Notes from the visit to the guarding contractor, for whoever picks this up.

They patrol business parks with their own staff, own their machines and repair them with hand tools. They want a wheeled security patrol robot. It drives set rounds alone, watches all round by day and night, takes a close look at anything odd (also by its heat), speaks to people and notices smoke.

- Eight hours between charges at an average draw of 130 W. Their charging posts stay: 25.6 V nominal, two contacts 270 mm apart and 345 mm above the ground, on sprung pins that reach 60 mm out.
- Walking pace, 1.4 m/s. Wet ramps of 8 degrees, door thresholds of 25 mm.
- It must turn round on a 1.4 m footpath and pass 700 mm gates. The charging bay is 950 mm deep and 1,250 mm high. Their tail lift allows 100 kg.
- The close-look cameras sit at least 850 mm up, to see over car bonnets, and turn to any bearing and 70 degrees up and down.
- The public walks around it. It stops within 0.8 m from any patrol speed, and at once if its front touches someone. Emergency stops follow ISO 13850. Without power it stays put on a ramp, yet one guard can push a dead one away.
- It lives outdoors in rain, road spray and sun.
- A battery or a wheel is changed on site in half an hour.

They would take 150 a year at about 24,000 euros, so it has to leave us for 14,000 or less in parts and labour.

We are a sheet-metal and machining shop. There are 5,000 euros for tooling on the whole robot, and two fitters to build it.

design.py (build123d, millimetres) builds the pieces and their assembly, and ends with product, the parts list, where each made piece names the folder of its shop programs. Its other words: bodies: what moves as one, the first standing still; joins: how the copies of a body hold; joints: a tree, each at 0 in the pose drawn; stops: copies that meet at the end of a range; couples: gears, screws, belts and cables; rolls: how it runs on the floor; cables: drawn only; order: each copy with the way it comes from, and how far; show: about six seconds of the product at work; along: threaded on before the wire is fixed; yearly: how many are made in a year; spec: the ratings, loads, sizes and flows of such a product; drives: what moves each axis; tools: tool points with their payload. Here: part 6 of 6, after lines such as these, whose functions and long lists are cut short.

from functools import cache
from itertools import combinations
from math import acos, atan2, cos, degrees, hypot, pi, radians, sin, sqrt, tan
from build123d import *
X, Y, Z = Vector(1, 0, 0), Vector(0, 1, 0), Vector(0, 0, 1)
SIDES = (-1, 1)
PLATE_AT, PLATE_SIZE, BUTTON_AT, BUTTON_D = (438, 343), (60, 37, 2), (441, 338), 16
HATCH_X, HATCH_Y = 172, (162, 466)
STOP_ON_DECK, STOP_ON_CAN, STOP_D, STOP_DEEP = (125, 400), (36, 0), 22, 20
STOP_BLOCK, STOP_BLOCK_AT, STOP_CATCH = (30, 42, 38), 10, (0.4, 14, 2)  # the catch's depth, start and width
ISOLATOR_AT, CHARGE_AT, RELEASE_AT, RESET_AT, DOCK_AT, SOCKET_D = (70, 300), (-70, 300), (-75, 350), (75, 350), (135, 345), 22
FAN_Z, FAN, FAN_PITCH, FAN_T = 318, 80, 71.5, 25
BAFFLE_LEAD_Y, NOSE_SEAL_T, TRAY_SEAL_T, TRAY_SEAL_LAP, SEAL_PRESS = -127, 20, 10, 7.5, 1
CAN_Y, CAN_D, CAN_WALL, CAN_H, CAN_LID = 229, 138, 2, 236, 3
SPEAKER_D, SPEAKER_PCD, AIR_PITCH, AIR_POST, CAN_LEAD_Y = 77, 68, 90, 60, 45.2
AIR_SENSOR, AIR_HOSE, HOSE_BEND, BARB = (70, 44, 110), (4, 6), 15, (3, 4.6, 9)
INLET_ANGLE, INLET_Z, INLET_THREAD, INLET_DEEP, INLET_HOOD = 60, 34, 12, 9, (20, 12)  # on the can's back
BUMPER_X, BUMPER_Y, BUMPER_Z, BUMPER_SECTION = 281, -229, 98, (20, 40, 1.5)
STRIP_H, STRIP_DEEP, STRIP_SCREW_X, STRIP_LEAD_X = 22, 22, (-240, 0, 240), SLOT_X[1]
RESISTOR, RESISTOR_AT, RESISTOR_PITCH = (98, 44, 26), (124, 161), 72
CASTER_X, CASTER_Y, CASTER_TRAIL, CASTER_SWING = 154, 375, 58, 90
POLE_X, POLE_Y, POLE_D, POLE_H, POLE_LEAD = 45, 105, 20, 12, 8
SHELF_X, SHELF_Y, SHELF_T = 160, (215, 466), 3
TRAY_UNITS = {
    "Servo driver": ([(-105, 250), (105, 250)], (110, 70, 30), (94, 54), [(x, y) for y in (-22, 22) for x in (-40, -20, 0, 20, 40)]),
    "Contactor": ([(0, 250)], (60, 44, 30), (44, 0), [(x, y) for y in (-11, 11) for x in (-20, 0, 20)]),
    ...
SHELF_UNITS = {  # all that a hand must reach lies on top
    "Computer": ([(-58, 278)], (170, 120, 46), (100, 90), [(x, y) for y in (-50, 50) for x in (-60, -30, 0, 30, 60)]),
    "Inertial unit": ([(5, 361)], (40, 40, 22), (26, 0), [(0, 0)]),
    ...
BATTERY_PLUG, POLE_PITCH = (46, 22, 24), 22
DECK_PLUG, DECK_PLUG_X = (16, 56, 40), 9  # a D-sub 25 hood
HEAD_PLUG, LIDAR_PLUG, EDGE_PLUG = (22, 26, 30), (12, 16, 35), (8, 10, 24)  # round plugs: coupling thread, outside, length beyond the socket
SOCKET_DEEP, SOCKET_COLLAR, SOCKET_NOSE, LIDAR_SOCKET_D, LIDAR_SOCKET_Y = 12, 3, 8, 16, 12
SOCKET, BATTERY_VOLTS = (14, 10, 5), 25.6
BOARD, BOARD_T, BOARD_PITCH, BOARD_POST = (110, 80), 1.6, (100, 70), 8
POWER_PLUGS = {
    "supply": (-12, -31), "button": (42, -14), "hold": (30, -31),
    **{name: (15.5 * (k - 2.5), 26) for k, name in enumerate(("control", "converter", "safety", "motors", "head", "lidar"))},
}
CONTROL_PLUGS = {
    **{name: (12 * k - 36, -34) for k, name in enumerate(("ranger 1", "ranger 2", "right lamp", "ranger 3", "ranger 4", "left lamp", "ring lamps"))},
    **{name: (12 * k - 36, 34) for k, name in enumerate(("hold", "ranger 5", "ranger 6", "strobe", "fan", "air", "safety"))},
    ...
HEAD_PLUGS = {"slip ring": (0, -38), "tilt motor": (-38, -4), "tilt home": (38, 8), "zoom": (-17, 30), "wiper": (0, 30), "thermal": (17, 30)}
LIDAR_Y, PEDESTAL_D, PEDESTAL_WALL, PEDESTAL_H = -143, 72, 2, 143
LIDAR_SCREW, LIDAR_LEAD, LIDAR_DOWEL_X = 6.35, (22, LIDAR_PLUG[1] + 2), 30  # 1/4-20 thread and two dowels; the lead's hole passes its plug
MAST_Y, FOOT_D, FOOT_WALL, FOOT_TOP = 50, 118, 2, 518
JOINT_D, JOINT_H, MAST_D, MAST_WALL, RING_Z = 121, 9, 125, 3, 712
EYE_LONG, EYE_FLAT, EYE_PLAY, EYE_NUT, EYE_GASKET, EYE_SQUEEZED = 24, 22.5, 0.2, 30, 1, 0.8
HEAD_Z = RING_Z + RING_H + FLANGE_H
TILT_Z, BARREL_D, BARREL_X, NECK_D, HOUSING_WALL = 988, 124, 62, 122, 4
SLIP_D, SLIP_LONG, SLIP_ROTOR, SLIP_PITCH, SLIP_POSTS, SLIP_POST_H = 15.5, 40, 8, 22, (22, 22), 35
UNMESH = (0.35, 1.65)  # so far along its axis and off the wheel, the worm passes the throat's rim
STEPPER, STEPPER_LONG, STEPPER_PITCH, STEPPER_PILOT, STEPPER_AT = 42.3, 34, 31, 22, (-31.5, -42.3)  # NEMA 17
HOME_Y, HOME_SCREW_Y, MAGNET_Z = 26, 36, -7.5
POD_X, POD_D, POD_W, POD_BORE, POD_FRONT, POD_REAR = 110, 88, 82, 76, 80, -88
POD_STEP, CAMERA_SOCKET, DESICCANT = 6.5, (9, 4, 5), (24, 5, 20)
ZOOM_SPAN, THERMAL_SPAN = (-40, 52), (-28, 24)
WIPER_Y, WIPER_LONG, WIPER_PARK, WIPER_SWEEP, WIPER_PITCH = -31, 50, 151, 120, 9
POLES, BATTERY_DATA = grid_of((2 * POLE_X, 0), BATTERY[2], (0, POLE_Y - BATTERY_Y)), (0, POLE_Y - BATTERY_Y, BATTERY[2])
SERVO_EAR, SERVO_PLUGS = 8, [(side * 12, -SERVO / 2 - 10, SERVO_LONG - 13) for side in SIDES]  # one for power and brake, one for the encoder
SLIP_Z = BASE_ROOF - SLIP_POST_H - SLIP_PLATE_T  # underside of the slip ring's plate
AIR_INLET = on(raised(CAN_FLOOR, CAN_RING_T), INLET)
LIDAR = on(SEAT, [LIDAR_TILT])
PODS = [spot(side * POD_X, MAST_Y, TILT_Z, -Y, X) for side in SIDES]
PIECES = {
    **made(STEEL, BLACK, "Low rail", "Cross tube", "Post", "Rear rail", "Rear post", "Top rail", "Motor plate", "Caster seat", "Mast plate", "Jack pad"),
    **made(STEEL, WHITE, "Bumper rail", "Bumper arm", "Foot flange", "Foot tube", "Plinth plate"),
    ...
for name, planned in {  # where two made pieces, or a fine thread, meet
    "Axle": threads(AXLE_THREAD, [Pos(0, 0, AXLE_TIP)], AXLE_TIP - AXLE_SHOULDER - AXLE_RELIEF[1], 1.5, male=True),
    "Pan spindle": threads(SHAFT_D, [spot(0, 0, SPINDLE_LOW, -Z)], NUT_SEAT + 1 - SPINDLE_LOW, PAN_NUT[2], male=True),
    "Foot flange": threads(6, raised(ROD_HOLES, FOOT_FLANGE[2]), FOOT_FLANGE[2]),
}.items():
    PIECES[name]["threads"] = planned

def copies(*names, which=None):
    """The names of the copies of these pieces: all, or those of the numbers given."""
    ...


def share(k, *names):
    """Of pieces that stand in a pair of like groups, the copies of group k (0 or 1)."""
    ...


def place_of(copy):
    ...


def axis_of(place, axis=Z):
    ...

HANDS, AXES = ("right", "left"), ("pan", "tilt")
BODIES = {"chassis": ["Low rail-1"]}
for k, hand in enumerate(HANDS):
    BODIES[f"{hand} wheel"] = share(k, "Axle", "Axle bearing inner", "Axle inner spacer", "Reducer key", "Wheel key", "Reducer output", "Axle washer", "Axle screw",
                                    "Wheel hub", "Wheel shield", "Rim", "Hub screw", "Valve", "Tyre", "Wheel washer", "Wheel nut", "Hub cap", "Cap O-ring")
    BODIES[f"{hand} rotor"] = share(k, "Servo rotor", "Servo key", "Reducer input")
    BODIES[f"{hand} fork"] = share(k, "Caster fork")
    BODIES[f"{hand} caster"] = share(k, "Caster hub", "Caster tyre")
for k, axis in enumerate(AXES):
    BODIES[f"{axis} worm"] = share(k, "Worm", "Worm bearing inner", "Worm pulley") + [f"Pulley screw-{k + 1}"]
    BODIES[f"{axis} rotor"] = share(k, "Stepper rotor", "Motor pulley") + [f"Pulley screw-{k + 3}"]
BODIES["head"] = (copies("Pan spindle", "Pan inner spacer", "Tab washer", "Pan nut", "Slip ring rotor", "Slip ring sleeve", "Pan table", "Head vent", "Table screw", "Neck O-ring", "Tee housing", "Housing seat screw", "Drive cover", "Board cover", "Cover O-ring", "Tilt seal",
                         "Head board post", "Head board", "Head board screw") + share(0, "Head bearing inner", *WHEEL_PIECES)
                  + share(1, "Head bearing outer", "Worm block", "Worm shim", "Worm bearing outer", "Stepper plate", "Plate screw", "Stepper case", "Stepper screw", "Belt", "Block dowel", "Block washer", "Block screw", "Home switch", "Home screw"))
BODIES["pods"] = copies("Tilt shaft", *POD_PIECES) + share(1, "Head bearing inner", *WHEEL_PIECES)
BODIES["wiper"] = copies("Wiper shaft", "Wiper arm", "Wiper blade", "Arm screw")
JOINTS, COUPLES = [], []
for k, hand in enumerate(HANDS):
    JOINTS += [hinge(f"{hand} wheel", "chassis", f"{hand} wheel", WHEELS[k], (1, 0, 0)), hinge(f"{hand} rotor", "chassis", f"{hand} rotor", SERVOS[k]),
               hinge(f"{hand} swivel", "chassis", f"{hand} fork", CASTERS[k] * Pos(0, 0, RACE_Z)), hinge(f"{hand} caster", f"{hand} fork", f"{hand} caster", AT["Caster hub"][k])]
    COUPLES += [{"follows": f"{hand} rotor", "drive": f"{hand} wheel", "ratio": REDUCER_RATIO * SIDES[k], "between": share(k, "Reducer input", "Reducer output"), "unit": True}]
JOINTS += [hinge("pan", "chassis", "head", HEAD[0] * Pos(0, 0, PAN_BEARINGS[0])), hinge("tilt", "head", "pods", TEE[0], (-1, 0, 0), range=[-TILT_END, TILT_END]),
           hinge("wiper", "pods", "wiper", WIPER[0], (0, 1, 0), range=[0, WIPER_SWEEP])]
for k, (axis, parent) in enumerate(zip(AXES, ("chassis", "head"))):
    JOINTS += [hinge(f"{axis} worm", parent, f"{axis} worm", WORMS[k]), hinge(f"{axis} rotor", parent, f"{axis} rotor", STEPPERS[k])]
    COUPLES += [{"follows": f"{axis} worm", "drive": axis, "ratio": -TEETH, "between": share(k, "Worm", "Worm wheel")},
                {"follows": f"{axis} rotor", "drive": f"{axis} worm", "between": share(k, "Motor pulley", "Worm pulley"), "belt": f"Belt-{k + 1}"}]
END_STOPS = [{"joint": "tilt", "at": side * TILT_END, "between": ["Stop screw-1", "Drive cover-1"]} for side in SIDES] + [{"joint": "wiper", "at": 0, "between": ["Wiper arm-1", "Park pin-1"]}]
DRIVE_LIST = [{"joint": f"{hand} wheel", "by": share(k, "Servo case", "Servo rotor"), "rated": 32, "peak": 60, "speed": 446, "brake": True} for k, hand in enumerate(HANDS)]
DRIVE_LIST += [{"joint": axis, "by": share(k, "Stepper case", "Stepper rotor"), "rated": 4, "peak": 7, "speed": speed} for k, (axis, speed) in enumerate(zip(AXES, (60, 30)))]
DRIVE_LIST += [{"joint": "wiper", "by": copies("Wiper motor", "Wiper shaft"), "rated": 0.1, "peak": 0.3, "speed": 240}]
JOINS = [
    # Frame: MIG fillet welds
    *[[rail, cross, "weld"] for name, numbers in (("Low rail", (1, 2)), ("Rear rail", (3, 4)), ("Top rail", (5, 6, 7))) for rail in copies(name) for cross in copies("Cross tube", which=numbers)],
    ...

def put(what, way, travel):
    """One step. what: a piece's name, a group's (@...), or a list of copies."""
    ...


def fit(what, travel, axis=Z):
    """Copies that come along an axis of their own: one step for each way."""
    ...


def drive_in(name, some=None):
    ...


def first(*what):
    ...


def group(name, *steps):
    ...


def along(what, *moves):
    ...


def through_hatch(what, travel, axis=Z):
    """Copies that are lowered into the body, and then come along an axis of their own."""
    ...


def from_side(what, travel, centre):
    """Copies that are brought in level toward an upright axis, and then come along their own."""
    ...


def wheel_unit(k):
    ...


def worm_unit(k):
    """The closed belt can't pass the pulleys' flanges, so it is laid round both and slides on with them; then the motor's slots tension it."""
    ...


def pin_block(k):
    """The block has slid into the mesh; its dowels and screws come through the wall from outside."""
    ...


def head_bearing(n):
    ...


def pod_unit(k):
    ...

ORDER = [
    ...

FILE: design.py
    *group("shelf", first("Shelf-1"), put(copies(*SHELF_UNITS, "Board post"), Z, 10), drive_in("Shelf unit screw"), drive_in("Post screw"), put(copies("Power board", "Control board"), Z, 10), drive_in("Board screw")),
    # Shell
    *group("plinth", first("Plinth-1"), put("Plinth plate", -Z, 10)), *group("brackets", first(*copies("Deck bracket")), fit("Deck nut", 3)),
    *group("shell", first("Hood-1"), along(["Right side-1"], X * -20, Z * -300), along(["Left side-1"], X * 20, Z * -300), put("Tail", Y, 20), put("@plinth", Z, 20), put("Ranger bridge", Y, 20), put(["Coaming-1"], Z, 10), put(["Coaming-2"], Z, 10),
           put("Baffle", Y, 100), put("@brackets", Z, 10), fit("Deck pad", 4), fit(copies("Grommet", which=(2, 3, 4)), 6), fit(copies("Ranger", which=(1, 2)), 70), fit("Twin ranger", 15), fit("Head lamp", 25), fit("Lamp nut", 25),
           fit("Lidar socket", 15), fit("Lidar socket nut", 60)),
    *put("@shell", Z, 330), *drive_in("Top screw"), *put("Side shim", -Z, 85), *drive_in("Side screw"),
    *put("Switch plate", -X, 5), *fit("Power button", 30), *through_hatch(["Small panel nut-1"], 32), *fit(copies("Isolator", "Charge socket", "Brake release", "Reset button", "Dock contact") + copies("Ranger", which=(3, 4)), 42),
    *through_hatch(copies("Panel nut")[2:], 42), *through_hatch(["Fan-1"], 42, -Z), *fit("Fan filter", 10), *drive_in("Fan screw"), *through_hatch(copies("Fan nut"), 14),
    *wheel_unit(0), *wheel_unit(1),
    *group("bumper", first("Bumper rail-1"), put("Bumper arm", Y, 10), fit("Rail plug", 15), fit(["Grommet-1"], 6), put("Safety edge", -Y, 35), fit("Edge screw", 30)), *put("@bumper", -Y, 60),
    *put(share(0, "Bumper washer"), -Z, 60), *put(share(1, "Bumper washer"), -Z, 45), *drive_in("Bumper bolt"), *fit("Edge plug", 10),
    # Mast
    *group("foot", first("Foot flange-1"), put("Foot tube", Z, 10), put("Mast dam", Z, 95)), *put("@foot", Z, 10), *drive_in("Foot screw"), *fit("Tie rod", 110),
    *group("mast joint", first("Mast joint-1"), put("Foot O-ring", -Z, 14), put(["Mast O-ring-1"], Z, 14)), *put("@mast joint", Z, 245), *put("Mast tube", Z, 220),
    *group("camera ring", first("Camera ring-1"), put(["Mast O-ring-2"], -Z, 14)), *put("@camera ring", Z, 50), *fit("Clock washer", 3), *drive_in("Clock screw"),

    *group("rod plate", first("Rod plate-1"), fit("Head socket", 15), fit("Head socket nut", 10), fit("Ring grommet", 9)), *put("@rod plate", Z, 95), *fit("Rod spring", 20), *fit("Rod nut", 20),
    *fit("Eye gasket", 8), *fit("Ring camera", 30), *fit("Ring lamp", 30), *[step for nut in copies("Eye nut") for step in along([nut], Vector(axis_of(place_of(nut))) * 55, Z * 60)],
    *fit("Microphone", 12), *put("Head flange", Z, 10), *drive_in("Flange screw"), *fit("Type plate", 5),
    # Deck, built aside
    *group("can", first("Can tube-1"), put("Can ring", -Z, 10), put("Can lid", Z, 10), fit(["Stop button-2"], 25), fit(["Panel nut-2"], 250), along(["Stop contacts-2"], -Z * 20, -X * STOP_ON_CAN[0], -Z * CAN_H),
           fit("Air inlet", 20), along(["Inlet nut-1"], Vector(axis_of(AIR_INLET[0])) * -30, Z * -60)),
    *group("speaker", first("Can base-1"), fit(copies("Grommet", which=(8, 9)), 6), put(copies("Speaker", "Air post"), Z, 10), put("Air sensor", Z, 10), drive_in("Speaker screw"), put("@can", Z, 185), [{"put": ["Air hose-1"], "in_place": "threaded"}]),
    *group("deck", first("Deck-1"), fit(copies("Grommet", which=(5, 6, 7)), 6), put("Hatch gasket", -Z, 60), put(copies("Can spacer", "Can screen"), Z, 20), put("@speaker", Z, 20), drive_in("Can screw"),
           put("Strobe gasket", Z, 10), put(copies("Strobe base", "Strobe lens"), Z, 10), drive_in("Strobe screw"), put(copies("Aerial foot", "Aerial rod"), Z, 20), fit(["Small panel nut-2"], 18), put("Dome aerial", Z, 20), fit("Dome nut", 16),
           fit(["Stop button-1"], 25), fit(["Panel nut-1"], 25), put(["Stop contacts-1"], -Z, 20)),
    # Lidar
    *group("pedestal", first("Pedestal tube-1"), put(["Pedestal flange-1"], -Z, 10), put(["Pedestal flange-2"], Z, 10)),
    *group("lidar", first("Lidar seat-1"), fit("Lidar dowel", 10), fit("Lidar O-ring", 18), fit("Lidar", 20), fit("Lidar screw", 30), put("Lidar cap", axis_of(LIDAR[0]), 45), put("@pedestal", -Z, 10), from_side(share(1, "Pedestal screw"), 12, LIDAR_Y)),
    *fit("Lidar plug", 10), *put("@lidar", Z, 50), *from_side(share(0, "Pedestal screw"), 12, LIDAR_Y),
    # Head, built and tested aside. The pods' leads go through the tilt shaft first, and are plugged to the head board while its cover still lies beside the housing
    *worm_unit(0), *worm_unit(1),
    *[step for k in (0, 1) for step in group(f"{AXES[k]} collar", first(*share(k, "Home collar")), fit(share(k, "Home magnet"), 4))],
    *group("slip ring", first("Slip ring plate-1"), put(copies("Slip ring case", "Slip ring rotor"), -Z, 55), drive_in("Slip ring screw"), put("Slip ring sleeve", Z, 10)),
    *group("tilt shaft", first("Tilt shaft-1"), fit("Shaft dowel", 8), fit(["Worm wheel key-2"], 6, X), put("@tilt collar", -X, 45), put(["Worm wheel-2"], -X, 40), put(["Worm wheel spacer-2"], -X, 30)),
    # Each tilt seal goes in after the shaft, over a fitting cone: until then its seat lets a sleeve of 28.5 x 25.2 bear on the inner ring, so that no press force passes the balls
    *group("tilt drive", first("Drive cover-1"), put(head_bearing(3), X, 10), put(["Cover O-ring-1"], X, 8), put("@tilt shaft", X, 25), put(["Tilt seal-1"], -X, 12), put(["Home switch-2"], X, 15),
           drive_in("Home screw", ["Home screw-2"]), along(["@tilt worm drive"], Vector(0, UNMESH[0], -UNMESH[1]), X * 20, Z * -40), pin_block(1)),
    *group("board cover", first("Board cover-1"), put(head_bearing(4), -X, 10), put(["Cover O-ring-2"], -X, 8), fit("Head board post", 6), put("Head board", -X, 12), drive_in("Head board screw")),
    *group("head", first("Pan base-1"), put(head_bearing(1), Z, 35), put(copies("Pan outer spacer", "Pan inner spacer"), Z, 30), put(head_bearing(2), Z, 17), put("Snap ring", Z, 9), put("Pan seal", Z, 6), put("Pan spindle", Z, 60),
           put(["Worm wheel spacer-1"], -Z, 45), fit(["Worm wheel key-1"], 6, X), put(["Worm wheel-1"], -Z, 45), put("@pan collar", -Z, 35), put("Tab washer", -Z, 25), put("Pan nut", -Z, 20), put(["Home switch-1"], -Z, 45), drive_in("Home screw", ["Home screw-1"]),
           along(["@pan worm drive"], -Vector(UNMESH), Z * -5, Y * -1, Z * -45), pin_block(0), fit("Slip ring post", 45), put("@slip ring", -Z, 65), drive_in("Slip plate screw"),
           group("table", first("Pan table-1"), fit("Head vent", 35)), put("@table", Z, 35), drive_in("Table screw"), put("Neck O-ring", Z, 8), put("Tee housing", Z, 20), put("@tilt drive", -X, 140), put("@board cover", X, 35), drive_in("Housing seat screw"), put(["Tilt seal-2"], X, 12),
           pod_unit(0), pod_unit(1), group("wiper", first("Wiper arm-1"), put("Wiper blade", Y, 6)), put("@wiper", -Y, 10), drive_in("Arm screw")),
    *fit("Head plug", 110), *put("@head", Z, 45), *from_side(copies("Head washer"), 4, MAST_Y), *from_side(copies("Head screw"), 26, MAST_Y),
    # Every lead that ends on the tray is plugged through the open hatch. Then the shelf goes in and takes its leads on top; the deck is plugged there and shut last
    *put("@shelf", Z, 200), *drive_in("Pillar screw", share(1, "Pillar screw")), *fit(copies("Battery plug", "Deck plug"), 130), *along(["@deck"], Z * 60, Y * 500), *drive_in("Deck screw"),
]


# ---------------------------------------------------------------- cables

BEND = 3.4  # radius of a cable's bends, in diameters
RED, DARK, GREY, BLUE = "red rubber", "black rubber", "grey rubber", "blue rubber"


def way(body, d, *corners):
    """Straight runs on one body, with rounded corners."""
    corners = [Vector(corner) for corner in corners]
    legs = [(b - a).normalized() for a, b in zip(corners, corners[1:])]
    points = [(corners[0], legs[0])]
    for corner, before, after in zip(corners[1:], legs, legs[1:]):
        back = BEND * d * tan(radians(before.get_angle(after) / 2))
        points += [(corner - before * back, before), (corner + after * back, after)]
    return [[body, [round(v, 1) for v in at], [round(v, 3) for v in heading]] for at, heading in points + [(corners[-1], legs[-1])]]


def cable(d, finish, *corners, body="chassis"):
    return {"d": d, "finish": finish, "through": way(body, d, *corners)}


def strands(lead, d, *finishes):
    """Single wires side by side along a lead's way."""
    def moved(body, at, heading, by):
        return [body, [round(v, 1) for v in Vector(at) + Vector(heading).cross(X + Y + Z).normalized() * by], heading]

    return [{"d": d, "finish": finish, "through": [moved(*stop, (k - (len(finishes) - 1) / 2) * d) for stop in lead["through"]]} for k, finish in enumerate(finishes)]


def point(copy, x=0, y=0, z=0):
    return (place_of(copy) * Pos(x, y, z)).position


def socket(name, k, number=1):
    _, size, _, sockets = {**TRAY_UNITS, **SHELF_UNITS}[name]
    return point(f"{name}-{number}", *sockets[k], size[2] + SOCKET[2])


def plug(board, name, pin=0):
    x, y = {"Power": POWER_PLUGS, "Control": CONTROL_PLUGS, "Head": HEAD_PLUGS}[board][name]
    return point(f"{board} board-1", x + pin, y, BOARD_T)


def rise(at, z):
    return [at, (at.X, at.Y, z)]


def drop(at, z):
    return rise(at, z)[::-1]


def hop(d, finish, start, end, z, *by):
    return cable(d, finish, *rise(start, z), *[(*at, z) for at in by], *drop(end, z))


def past_shelf(d, finish, low, high, at, under, over):
    """From the tray up through the shelf's window, or round its edge."""
    return cable(d, finish, *rise(low, under), (*at, under), (*at, over), *drop(high, over))


def driver(k, row, column):
    """A socket of a servo driver; columns count from inboard."""
    return socket("Servo driver", 5 * row + (column if k else 4 - column), k + 1)


def from_pole(k, over):
    """Up from a battery pole, aft into the hatch, and down on the plug."""
    pole = (place_of("Battery-1") * POLES[k] * Pos(0, 0, POLE_H)).position
    end = point("Battery plug-1", SIDES[k] * POLE_PITCH / 2, 0, BATTERY_PLUG[2])
    return [*rise(pole, 364), (end.X - 45, HATCH_Y[0] - 2, 364), (end.X - 25, HATCH_Y[0] + 30, over), *drop(end, over)]


def from_tail(copy, x, deep, y):
    start = point(copy, x, 0, -deep)
    return [start, (start.X, y, start.Z)]


def aft(x, y, z, over, end):
    """Aft in a lane below the frame's top, up into the hatch, and down on a socket."""
    return [(x, y, z), (x, HATCH_Y[0] + 4, z), (x, SHELF_Y[0] - 10, over), *drop(end, over)]


def aft_low(x, y, z, under, end):
    """Aft in a lane, then down in front of the shelf to the tray."""
    return [(x, y, z), (x, SHELF_Y[0] - 8, z), (x, SHELF_Y[0] - 8, under), *drop(end, under)]


def mast_lane(k):
    """Sixteen lanes side by side down the mast."""
    return (k % 8 - 3.5) * 7, MAST_Y + (k // 8 - 0.5) * 14, 378 + k // 8 * 8


def down_mast(k, top, over, end):
    x, y, z = mast_lane(k)
    return [(x, y, top), *aft(x, y, z, over, end)]


def from_nose(x, over, end):
    return [(x, NOSE_RISER, 290), *aft(x, NOSE_RISER, NOSE_LANE, over, end)]


def through_baffle(start, z):
    return [start, (start.X, BAFFLE_LEAD_Y, start.Z), (start.X, BAFFLE_LEAD_Y, z)]


def from_eye(copy, k, over, end):
    return cable(2.5, GREY, point(copy, z=-EYE_LONG), *rise(point(copy, z=-EYE_LONG - 14), RING_Z - 5), *down_mast(k, LANE_TOP, over, end))


def on_head_plug(pin, z):
    return drop(point("Head plug-1", *HEAD_PINS[pin], HEAD_PLUG[2]), z)


def from_head_socket(pin, k):
    """The trunk lead that goes on from a group of the socket's pins, into lane k."""
    return [*rise(point("Head socket-1", *HEAD_PINS[pin], -SOCKET_DEEP), RING_Z - 12), (*mast_lane(k)[:2], LANE_TOP)]


def on_deck_plug(k, z):
    return drop(point("Deck plug-1", 0, 6 * (k - 2), DECK_PLUG[2]), z)


def pod_lead(d, name, side, pin, *inside):
    """From the head board in a free arch to the tilt shaft's slot, and out at its end. Its plug is 6 across, and passes the bore."""
    start, y = plug("Head", name), MAST_Y + pin
    return {"d": d, "finish": GREY, "through": way("head", d, start, start - X * 8) + way("pods", d, (side * 2, y, TILT_Z + 16), (side * 2, y, TILT_Z), (side * (POD_X - 30), y, TILT_Z), *inside)}


def to_camera(copy, side, rear):
    return [point(copy, -side * 30, 0, rear - 17), point(copy, 0, 0, rear - 17), point(copy, 0, 0, rear - CAMERA_SOCKET[2])]


NOSE_RISER, NOSE_LANE, SIDE_WAY, REAR_WAY = -100, 386, SHELF_X + 6, SHELF_Y[1] + 6
LIDAR_LEADS = [[point("Lidar-1", x, LIDAR_LEAD[0] - 4, z) for z in (0, -35)] + drop(point("Lidar plug-1", x, 0, LIDAR_PLUG[2]), 490) for x in (-2.6, 2.6)]
LIDAR_TRUNKS = [rise(point("Lidar socket-1", x, 0, -SOCKET_DEEP), 356) for x in (-2.6, 2.6)]
HEAD_PINS = {"pan motor": (-5, -6), "pan home": (-2, 8), "CAN": (-6, 1), "head": (0, 3), "motors": (5, 4), "Ethernet": (3, -4)}
LANE_TOP, MID_LANE = 650, ((46, 374), (-34, 374))  # the second leads round router and deck socket
SLIP_FOOT = HEAD_Z + SLIP_Z - 2

# Rails
#   Battery, 25.6 V: 16 mm2 to its plug on the shelf, then in two arches to the fuse block: 80 A, the isolator, and from there the contactor and, through 20 A and 4 mm2, the power board.
#   Every return goes to the block's minus bar. No mains comes on board, and neither pole is tied to the frame.
#   Charge, 20 A from the dock's contacts or the hand socket: charge guard, 30 A fuse, battery. Both inlets are dead until the guard sees a charger; it tells the control board,
#   which then won't drive. The battery counts its charge and tells it over CAN; at 10% the robot turns home, and backs into its dock by lidar and the rear rangers.
#   Drive, 25.6 V, 2 x 50 A peak: from the contactor, 10 mm2 to each servo driver. The precharger fills the drivers before it closes the contactor; its lead has a 2 A fuse in the lug.
#   The power board's switch is closed by the power button, and held by the control board until the computer has shut down. Behind it: converter 7.5 A, control board 3 A,
#   standby pack 2 A, head motors 3 A, head 2 A, lidar 2 A. The head motors' rail passes an instant contact of the safety relay.
#   Standby, 24 V 1.2 A: safety relay with the contactor's coil, edge relay, and both drivers' logic and brakes. The pack keeps this rail up for 5 s after the supply is lost,
#   so the drivers finish their stop on what the motors feed back; with the key turned it feeds the brakes for half an hour.
#   12 V, 15 A from the converter, 2.5 mm2 to the load fuses: computer 5 A, amplifier 3 A, switch 2 A, router 2 A, each on 0.5 mm2.
#   12 V 3 A, 5 V 1 A and 3.3 V on the control board; 12 V 3 A, 5 V and 3.3 V on the head board.
# Loads and inputs
#   Wheel motors, 20 A and 50 A peak: three wires of 4 mm2 each from the servo drivers; brakes and encoders on leads of their own. CAN joins the drivers to the control board.
#   Each driver's chopper sends to its brake resistor what the battery refuses: at most 210 W for both together, down 5 degrees at full speed or steeper and slower.
#   Pan motor, 1.2 A, and its home switch: DRV8825 and an input on the control board, down the mast.
#   Tilt motor, 1.2 A, its home switch, wiper motor with encoder, zoom and thermal camera: head board, which hangs on the slip ring (two rails of 25.6 V, CAN, two Ethernet links).
#   Two stop buttons: safety relay, stop category 1. At once it cuts the rail of pan, tilt and wiper and opens the drivers' quick-stop inputs; 1 s later it takes the torque off,
#   drops the contactor and lets the brakes close, whatever the drivers have done. It watches the contactor's mirror contact, and only the reset button on the tail arms it again.
#   The control board can trip it but not reset it.
#   Safety edge: edge relay, to both drivers' forward limit inputs and to an input of its own on the control board. The drivers make a quick stop and then run only in reverse,
#   so the robot backs off. If a wheel still turns forward after 0.3 s, the control board trips the safety relay.
#   Brake release: the key opens the drivers' torque-off lines, starts the standby pack, tells the control board, and opens both brakes
#   through an instant contact of the safety relay. So a dead robot is pushed after key and reset; it can't drive meanwhile, and a stop button closes the brakes.
#   Six rangers, air sensor, charge guard, lamps, strobe, ring lamps and fan: control board. Inertial unit and battery: CAN. Power button: power board.
#   CAN, 500 kbit/s, ends in 120 ohm on the control board and on the head board, so it runs on with the head unplugged. Drivers, battery and inertial unit hang on short stubs.
#   Ring cameras and microphone: computer. Lidar: switch. Aerials: router. Loudspeaker: amplifier.
# Head, lidar and bumper part at round plugs, from which trunk leads stay in the body. The deck parts at its D-sub plug and the router's two aerial sockets, all on top of the shelf.
#   The leads of head and lidar have 200 mm to spare, those of the deck 600.
# A cable with several cores is drawn as one, ends where its plug meets the board or unit, and has no ties or service loop drawn
CABLES = [
    # Battery and drive rails
    cable(POLE_LEAD, DARK, *from_pole(0, 404)), cable(POLE_LEAD, RED, *from_pole(1, 414)),
    cable(3, GREY, *rise(point("Battery-1", *BATTERY_DATA) + Z * SOCKET[2], 368), *aft(-40, 135, 368, 406, plug("Control", "battery"))),
    *[hop(POLE_LEAD, finish, socket("Battery socket", k), socket("Main fuse", 3 + 2 * k), 425) for k, finish in enumerate((DARK, RED))],
    *[cable(7, RED, *from_tail("Isolator-1", x, 32, 440), (lane, 338, ISOLATOR_AT[1]), (lane, 338, over), *drop(socket("Main fuse", k), over)) for x, lane, over, k in ((5, 38, 400, 8), (-5, 48, 390, 11))],
    past_shelf(7, RED, socket("Contactor", 1), socket("Main fuse", 1), (50, 240), 319, 390),
    *[hop(6, RED, socket("Contactor", 2 * k), driver(k, 1, 0), 308) for k in (0, 1)],
    past_shelf(6, DARK, driver(0, 1, 1), socket("Main fuse", 0), (36, 252), 316, 400), past_shelf(6, DARK, driver(1, 1, 1), socket("Main fuse", 4), (50, 322), 316, 386),
    *[hop(4, finish, socket("Main fuse", 9 + k), plug("Power", "supply", 7.2 * k - 3.6), 380) for k, finish in enumerate((RED, DARK))],
    hop(3, GREY, socket("Precharger", 0), socket("Contactor", 3), 304), hop(3, RED, socket("Precharger", 1), socket("Contactor", 5), 304),
    # Charging
    *[cable(4.5, finish, *from_tail("Charge socket-1", x, 24, end.Y), *drop(end, CHARGE_AT[1])) for x, finish, end in ((-4, RED, socket("Charge guard", 6)), (4, DARK, socket("Charge guard", 4)))],
    *[cable(4.5, finish, *from_tail(f"Dock contact-{k + 1}", 0, 14, 474), (side * DOCK_AT[0], 474, 310), *drop(socket("Charge guard", 5 + 2 * k), 310)) for k, (side, finish) in enumerate(zip(SIDES, (DARK, RED)))],
    *[past_shelf(4.5, finish, socket("Charge guard", k), socket("Main fuse", 7 - k), (37 + 12 * k, 353), 314, 382) for k, finish in enumerate((RED, DARK))],
    past_shelf(3, GREY, socket("Charge guard", 2), plug("Control", "charge"), (-44, REAR_WAY), 318, 376),
    # Wheel motors: three phases and the brake, encoder, resistor and CAN
    *[wire for k, side in enumerate(SIDES) for wire in strands(cable(6, DARK, point(f"Servo case-{k + 1}", *SERVO_PLUGS[1 - k]), (side * 65, 171, 334), *drop(driver(k, 0, 0), 314)), 4, RED, DARK, BLUE, GREY)],
    *[cable(4.5, GREY, point(f"Servo case-{k + 1}", *SERVO_PLUGS[k]), (side * 55, 154, 351), (side * 55, 200, 306), *drop(driver(k, 0, 1), 306)) for k, side in enumerate(SIDES)],
    *[cable(5, DARK, *rise(Vector(side * 165, 160, RESISTOR_AT[1] + RESISTOR[1] / 2), 255), (side * 145, 200, 306), *drop(driver(k, 0, 4), 306)) for k, side in enumerate(SIDES)],
    cable(3, GREY, *rise(driver(0, 1, 2), 299), (-80, 292, 299), (80, 292, 299), *drop(driver(1, 1, 2), 299)),
    past_shelf(3, GREY, driver(0, 1, 3), plug("Control", "drives"), (-SIDE_WAY, 262), 320, 394),
    # Stop circuit
    cable(4, GREY, *rise(point("Stop contacts-1", z=-STOP_BLOCK_AT - STOP_BLOCK[2]), 412), (85, 418, 412), *on_deck_plug(2, 412)),
    cable(4, GREY, *rise(point("Stop contacts-2", z=-STOP_BLOCK_AT - STOP_BLOCK[2]), 674), (0, CAN_Y - CAN_LEAD_Y, 674), (0, CAN_Y - CAN_LEAD_Y, 444), *on_deck_plug(0, 444)),
    past_shelf(5, GREY, socket("Safety relay", 4), socket("Deck socket", 0), (50, 294), 324, 396),
    cable(3, GREY, *from_tail("Reset button-1", 0, 24, 470), (RESET_AT[0], 470, 327), *drop(socket("Safety relay", 2), 327)),
    cable(3, GREY, *from_tail("Brake release-1", 5, 24, 470), (RELEASE_AT[0] - 5, 470, 322), *drop(socket("Safety relay", 6), 322)),
    cable(3, RED, *from_tail("Brake release-1", -5, 24, 470), (RELEASE_AT[0] + 5, 470, 322), *drop(socket("Standby pack", 5), 322)),
    cable(3, GREY, *from_tail("Brake release-1", 0, 24, 470), (RELEASE_AT[0], 470, 380), *drop(plug("Control", "release"), 380)),
    cable(3, DARK, point("Edge plug-1", z=EDGE_PLUG[2]), (STRIP_LEAD_X, -172, BUMPER_Z), *through_baffle(Vector(STRIP_LEAD_X, -172, 170), 215), (-92, NOSE_RISER, 290), *aft_low(-92, NOSE_RISER, NOSE_LANE, 325, socket("Edge relay", 0))),
    hop(3, GREY, socket("Edge relay", 1), driver(0, 0, 2), 305, (-85, 420), (-95, 290)), hop(3, GREY, socket("Edge relay", 2), driver(1, 0, 2), 302, (-31, 420), (-31, 328), (60, 250)),
    past_shelf(3, GREY, socket("Edge relay", 3), plug("Control", "edge"), (-64, REAR_WAY), 292, 372),
    *[hop(3, GREY, socket("Safety relay", k), driver(k, 1, 4), 302) for k in (0, 1)],
    hop(3, GREY, socket("Safety relay", 5), socket("Contactor", 4), 298), hop(3, GREY, socket("Safety relay", 7), socket("Precharger", 2), 295),
    past_shelf(3, RED, socket("Standby pack", 3), plug("Power", "safety"), (88, REAR_WAY), 320, 368), hop(3, RED, socket("Standby pack", 0), socket("Safety relay", 11), 320),
    hop(3, RED, socket("Standby pack", 4), socket("Edge relay", 4), 326), *[hop(3, RED, socket("Standby pack", k + 1), driver(k, 0, 3), 328) for k in (0, 1)],
    past_shelf(3, RED, socket("Safety relay", 9), plug("Power", "motors"), (96, REAR_WAY), 316, 368),
    past_shelf(3, RED, socket("Safety relay", 8), plug("Control", "motors"), (-SIDE_WAY, 410), 316, 372), past_shelf(3, GREY, socket("Safety relay", 10), plug("Control", "safety"), (-52, REAR_WAY), 316, 368),
    # Supplies and data
    past_shelf(5, RED, socket("Converter", 0), plug("Power", "converter"), (52, REAR_WAY), 308, 376),
    hop(4, RED, plug("Power", "control"), plug("Control", "supply"), 388, *MID_LANE), hop(3, GREY, plug("Power", "hold"), plug("Control", "hold"), 384, *MID_LANE),
    past_shelf(5, RED, socket("Converter", 1), socket("Load fuses", 0), (-SIDE_WAY, 340), 316, 390),
    hop(3.5, RED, socket("Load fuses", 1), socket("Computer", 5), 400), hop(3.5, RED, socket("Load fuses", 4), socket("Router", 0), 418),
    past_shelf(3.5, RED, socket("Amplifier", 0), socket("Load fuses", 2), (34, 290), 308, 394), past_shelf(3.5, RED, socket("Network switch", 3), socket("Load fuses", 3), (-SIDE_WAY, 376), 312, 396),
    past_shelf(5, BLUE, socket("Network switch", 5), socket("Computer", 4), (37, 320), 318, 405), past_shelf(4, BLUE, socket("Network switch", 4), socket("Router", 1), (50, 276), 304, 426),
    hop(3, GREY, socket("Computer", 7), plug("Control", "computer"), 398), past_shelf(3, GREY, socket("Amplifier", 2), socket("Computer", 8), (40, 306), 322, 408),
    hop(3, GREY, socket("Inertial unit", 0), plug("Control", "inertial"), 373, (-33, 378)),
    # Nose
    *[cable(3, GREY, *through_baffle(point(f"Ranger-{k + 1}", z=-12), 215), *from_nose(x, 414 + 4 * k, plug("Control", f"ranger {k + 2}"))) for k, x in enumerate((-81, 76))],
    *[cable(3, GREY, point(f"Twin ranger-{k + 1}", z=-12), point(f"Twin ranger-{k + 1}", z=-40), *from_nose(x, 410 + 12 * k, plug("Control", f"ranger {3 * k + 1}"))) for k, x in enumerate((-86, 81))],
    *[cable(3, DARK, point(f"Head lamp-{k + 1}", z=-22), point(f"Head lamp-{k + 1}", z=-50), *from_nose(x, 426 + 4 * k, plug("Control", f"{HANDS[k]} lamp"))) for k, x in enumerate((-76, 86))],
    cable(4, DARK, *LIDAR_LEADS[0]), cable(4, DARK, *LIDAR_TRUNKS[0], (-2.6, -75, 356), *aft(40, -10, NOSE_LANE, 408, plug("Power", "lidar"))),
    cable(5, BLUE, *LIDAR_LEADS[1]), cable(5, BLUE, *LIDAR_TRUNKS[1], (2.6, -85, 356), *aft_low(32, -20, 378, 312, socket("Network switch", 2))),
    # Mast
    *[from_eye(f"Ring camera-{k + 1}", lane, 399 + 3 * k, socket("Computer", (3, 2, 0, 1)[k])) for k, lane in enumerate((14, 8, 0, 6))],
    *[strands(from_eye(f"Ring lamp-{k + 1}", lane, 434 + 3 * k, plug("Control", "ring lamps", 8 * (k // 2) + 2 * pole - 5)), 1.2, RED, DARK)[pole] for k, lane in enumerate((15, 11, 1, 3)) for pole in (0, 1)],
    *strands(cable(2, GREY, point("Microphone-1"), *rise(point("Microphone-1", z=-28), RING_Z - 5), *down_mast(2, LANE_TOP, 412, socket("Computer", 6))), 1, RED, DARK),
    cable(4, DARK, *rise(point("Stepper case-1", -STEPPER / 2, 0, -28) + Y * 16 - Z * STEPPER / 2, 785), *on_head_plug("pan motor", 785)),
    cable(2.5, GREY, point("Home switch-1", 0, HOME_Y + 4, MAGNET_Z), *rise(point("Home switch-1", 0, HOME_Y + 16, MAGNET_Z), 820), *on_head_plug("pan home", 785)),
    *[cable(d, finish, *on_head_plug(pin, SLIP_FOOT)) for d, finish, pin in ((3, GREY, "CAN"), (3.5, RED, "head"), (3.5, RED, "motors"))],
    *strands(cable(4, BLUE, *on_head_plug("Ethernet", SLIP_FOOT)), 3, BLUE, BLUE),
    *[cable(d, finish, *from_head_socket(pin, k), *aft(*mast_lane(k), over, plug(*end))) for d, finish, pin, k, over, end in (
        (4, DARK, "pan motor", 4, 448, ("Control", "pan motor")), (2.5, GREY, "pan home", 10, 453, ("Control", "pan home")), (3, GREY, "CAN", 9, 458, ("Control", "head")), (3.5, RED, "head", 12, 417, ("Power", "head")))],
    cable(3.5, RED, *from_head_socket("motors", 13), *aft_low(*mast_lane(13), 326, socket("Safety relay", 3))),
    *[strands(cable(4, BLUE, *from_head_socket("Ethernet", 7), *aft_low(*mast_lane(7), 322, socket("Network switch", k))), 3, BLUE, BLUE)[k] for k in (0, 1)],
    # Deck
    hop(5, DARK, point("Aerial foot-1", z=-16), socket("Router", 2), 442), hop(3, DARK, point("Dome aerial-1", z=-14), socket("Router", 3), 446),
    cable(3, DARK, *rise(point("Strobe base-1", z=3), 432), *on_deck_plug(4, 432)), hop(3, DARK, socket("Deck socket", 2), plug("Control", "strobe"), 410),
    *strands(cable(3, GREY, point("Speaker-1", -1.6, 24, 32), point("Speaker-1", -1.6, CAN_LEAD_Y, 32), (-1.6, CAN_Y + CAN_LEAD_Y, 450), *on_deck_plug(1, 450)), 1.6, RED, DARK),
    past_shelf(3, GREY, socket("Amplifier", 1), socket("Deck socket", 3), (10, REAR_WAY), 312, 372),
    cable(3, GREY, point("Air sensor-1", 1.8, 22, 20), point("Air sensor-1", 1.8, CAN_LEAD_Y, 20), (1.8, CAN_Y + CAN_LEAD_Y, 456), *on_deck_plug(3, 456)), hop(3, GREY, socket("Deck socket", 1), plug("Control", "air"), 414),
    # Tail
    *[cable(3, GREY, point(f"Ranger-{k + 3}", z=-12), point(f"Ranger-{k + 3}", z=-45), (side * SIDE_WAY, 458, 290), (side * SIDE_WAY, 458, 378 + 4 * k), *[(*at, 382) for at in MID_LANE if k],
            *drop(plug("Control", f"ranger {k + 5}"), 378 + 4 * k)) for k, side in enumerate(SIDES)],
    cable(3, GREY, point("Power button-1", z=-24), (-SIDE_WAY, *BUTTON_AT), (-SIDE_WAY, BUTTON_AT[0], 392), *[(*at, 392) for at in MID_LANE[::-1]], *drop(plug("Power", "button"), 392)),
    cable(2.5, DARK, *rise(point("Fan-1", 30, 0, -12) + Z * FAN / 2, 372), *drop(plug("Control", "fan"), 372)),
    # Head, from the slip ring's rotor on
    cable(4, GREY, point("Slip ring rotor-1", z=SLIP_LONG), (0, MAST_Y, 931), (25, MAST_Y, 931), plug("Head", "slip ring") - X * 18, plug("Head", "slip ring"), body="head"),
    cable(3, DARK, (18.4, 58, 956), (26, 58, 956), plug("Head", "tilt motor") - X * 10, plug("Head", "tilt motor"), body="head"),
    cable(2.5, GREY, point("Home switch-2", 0, HOME_Y, MAGNET_Z - 3), point("Home switch-2", 0, HOME_Y, -22), (-20, 12, 1012), plug("Head", "tilt home") - X * 20, plug("Head", "tilt home"), body="head"),
    pod_lead(3, "zoom", -1, 1.6, *to_camera("Zoom camera-1", -1, ZOOM_SPAN[0])), pod_lead(3, "thermal", 1, 0, *to_camera("Thermal camera-1", 1, THERMAL_SPAN[0])),
    *strands(pod_lead(2, "wiper", -1, -1.6, point("Zoom camera-1", 27, -18, 4), point("Zoom camera-1", 16, -30, 6), point("Wiper motor-1", 3, 0, -47), point("Wiper motor-1", 3, 0, -32)), 1, RED, GREY, DARK),
]

product = {
    "name": "Wheeled security patrol robot",
    "yearly": 150,
    "pieces": PIECES,
    "bodies": BODIES,
    "joins": JOINS,
    "joints": JOINTS,
    "stops": END_STOPS,
    "couples": COUPLES,
    "drives": DRIVE_LIST,
    "tools": [{"on": "Zoom camera-1", "at": tuple((PODS[0] * Pos(0, 0, POD_FRONT)).position), "payload_kg": 0}],  # the cameras that are drawn are all that it carries
    "rolls": {"along": [0, -1, 0], "wheels": [[f"{hand} wheel", f"Tyre-{k + 1}"] for k, hand in enumerate(HANDS)]},
    "cables": CABLES,
    "order": ORDER,
    "show": [
        {"move": {"right swivel": -CASTER_SWING, "left swivel": -CASTER_SWING}, "seconds": 0.6},
        {"move": {"roll": 600, "right caster": 380, "left caster": 380}, "seconds": 1.6},
        {"move": {"pan": 100, "tilt": 45}, "seconds": 1.2},
        {"move": {"pan": -100, "tilt": -45}, "seconds": 1.6},
        {"move": {"pan": 0, "tilt": 0, "wiper": WIPER_SWEEP}, "seconds": 1},
        {"move": {"wiper": 0}, "light": True, "seconds": 0.5},
    ],
    "spec": {"grams": 80000, "volts": 25.6, "watts": 130, "run_hours": 8,
             "flows": [{"of": "air", "in": list(point("Air inlet-1", 1 - INLET_HOOD[0] / 2, 0, INLET_HOOD[1] / 2)), "out": list(point("Air sensor-1", z=AIR_SENSOR[2] + BARB[0])), "bore": 2.5}]},
}
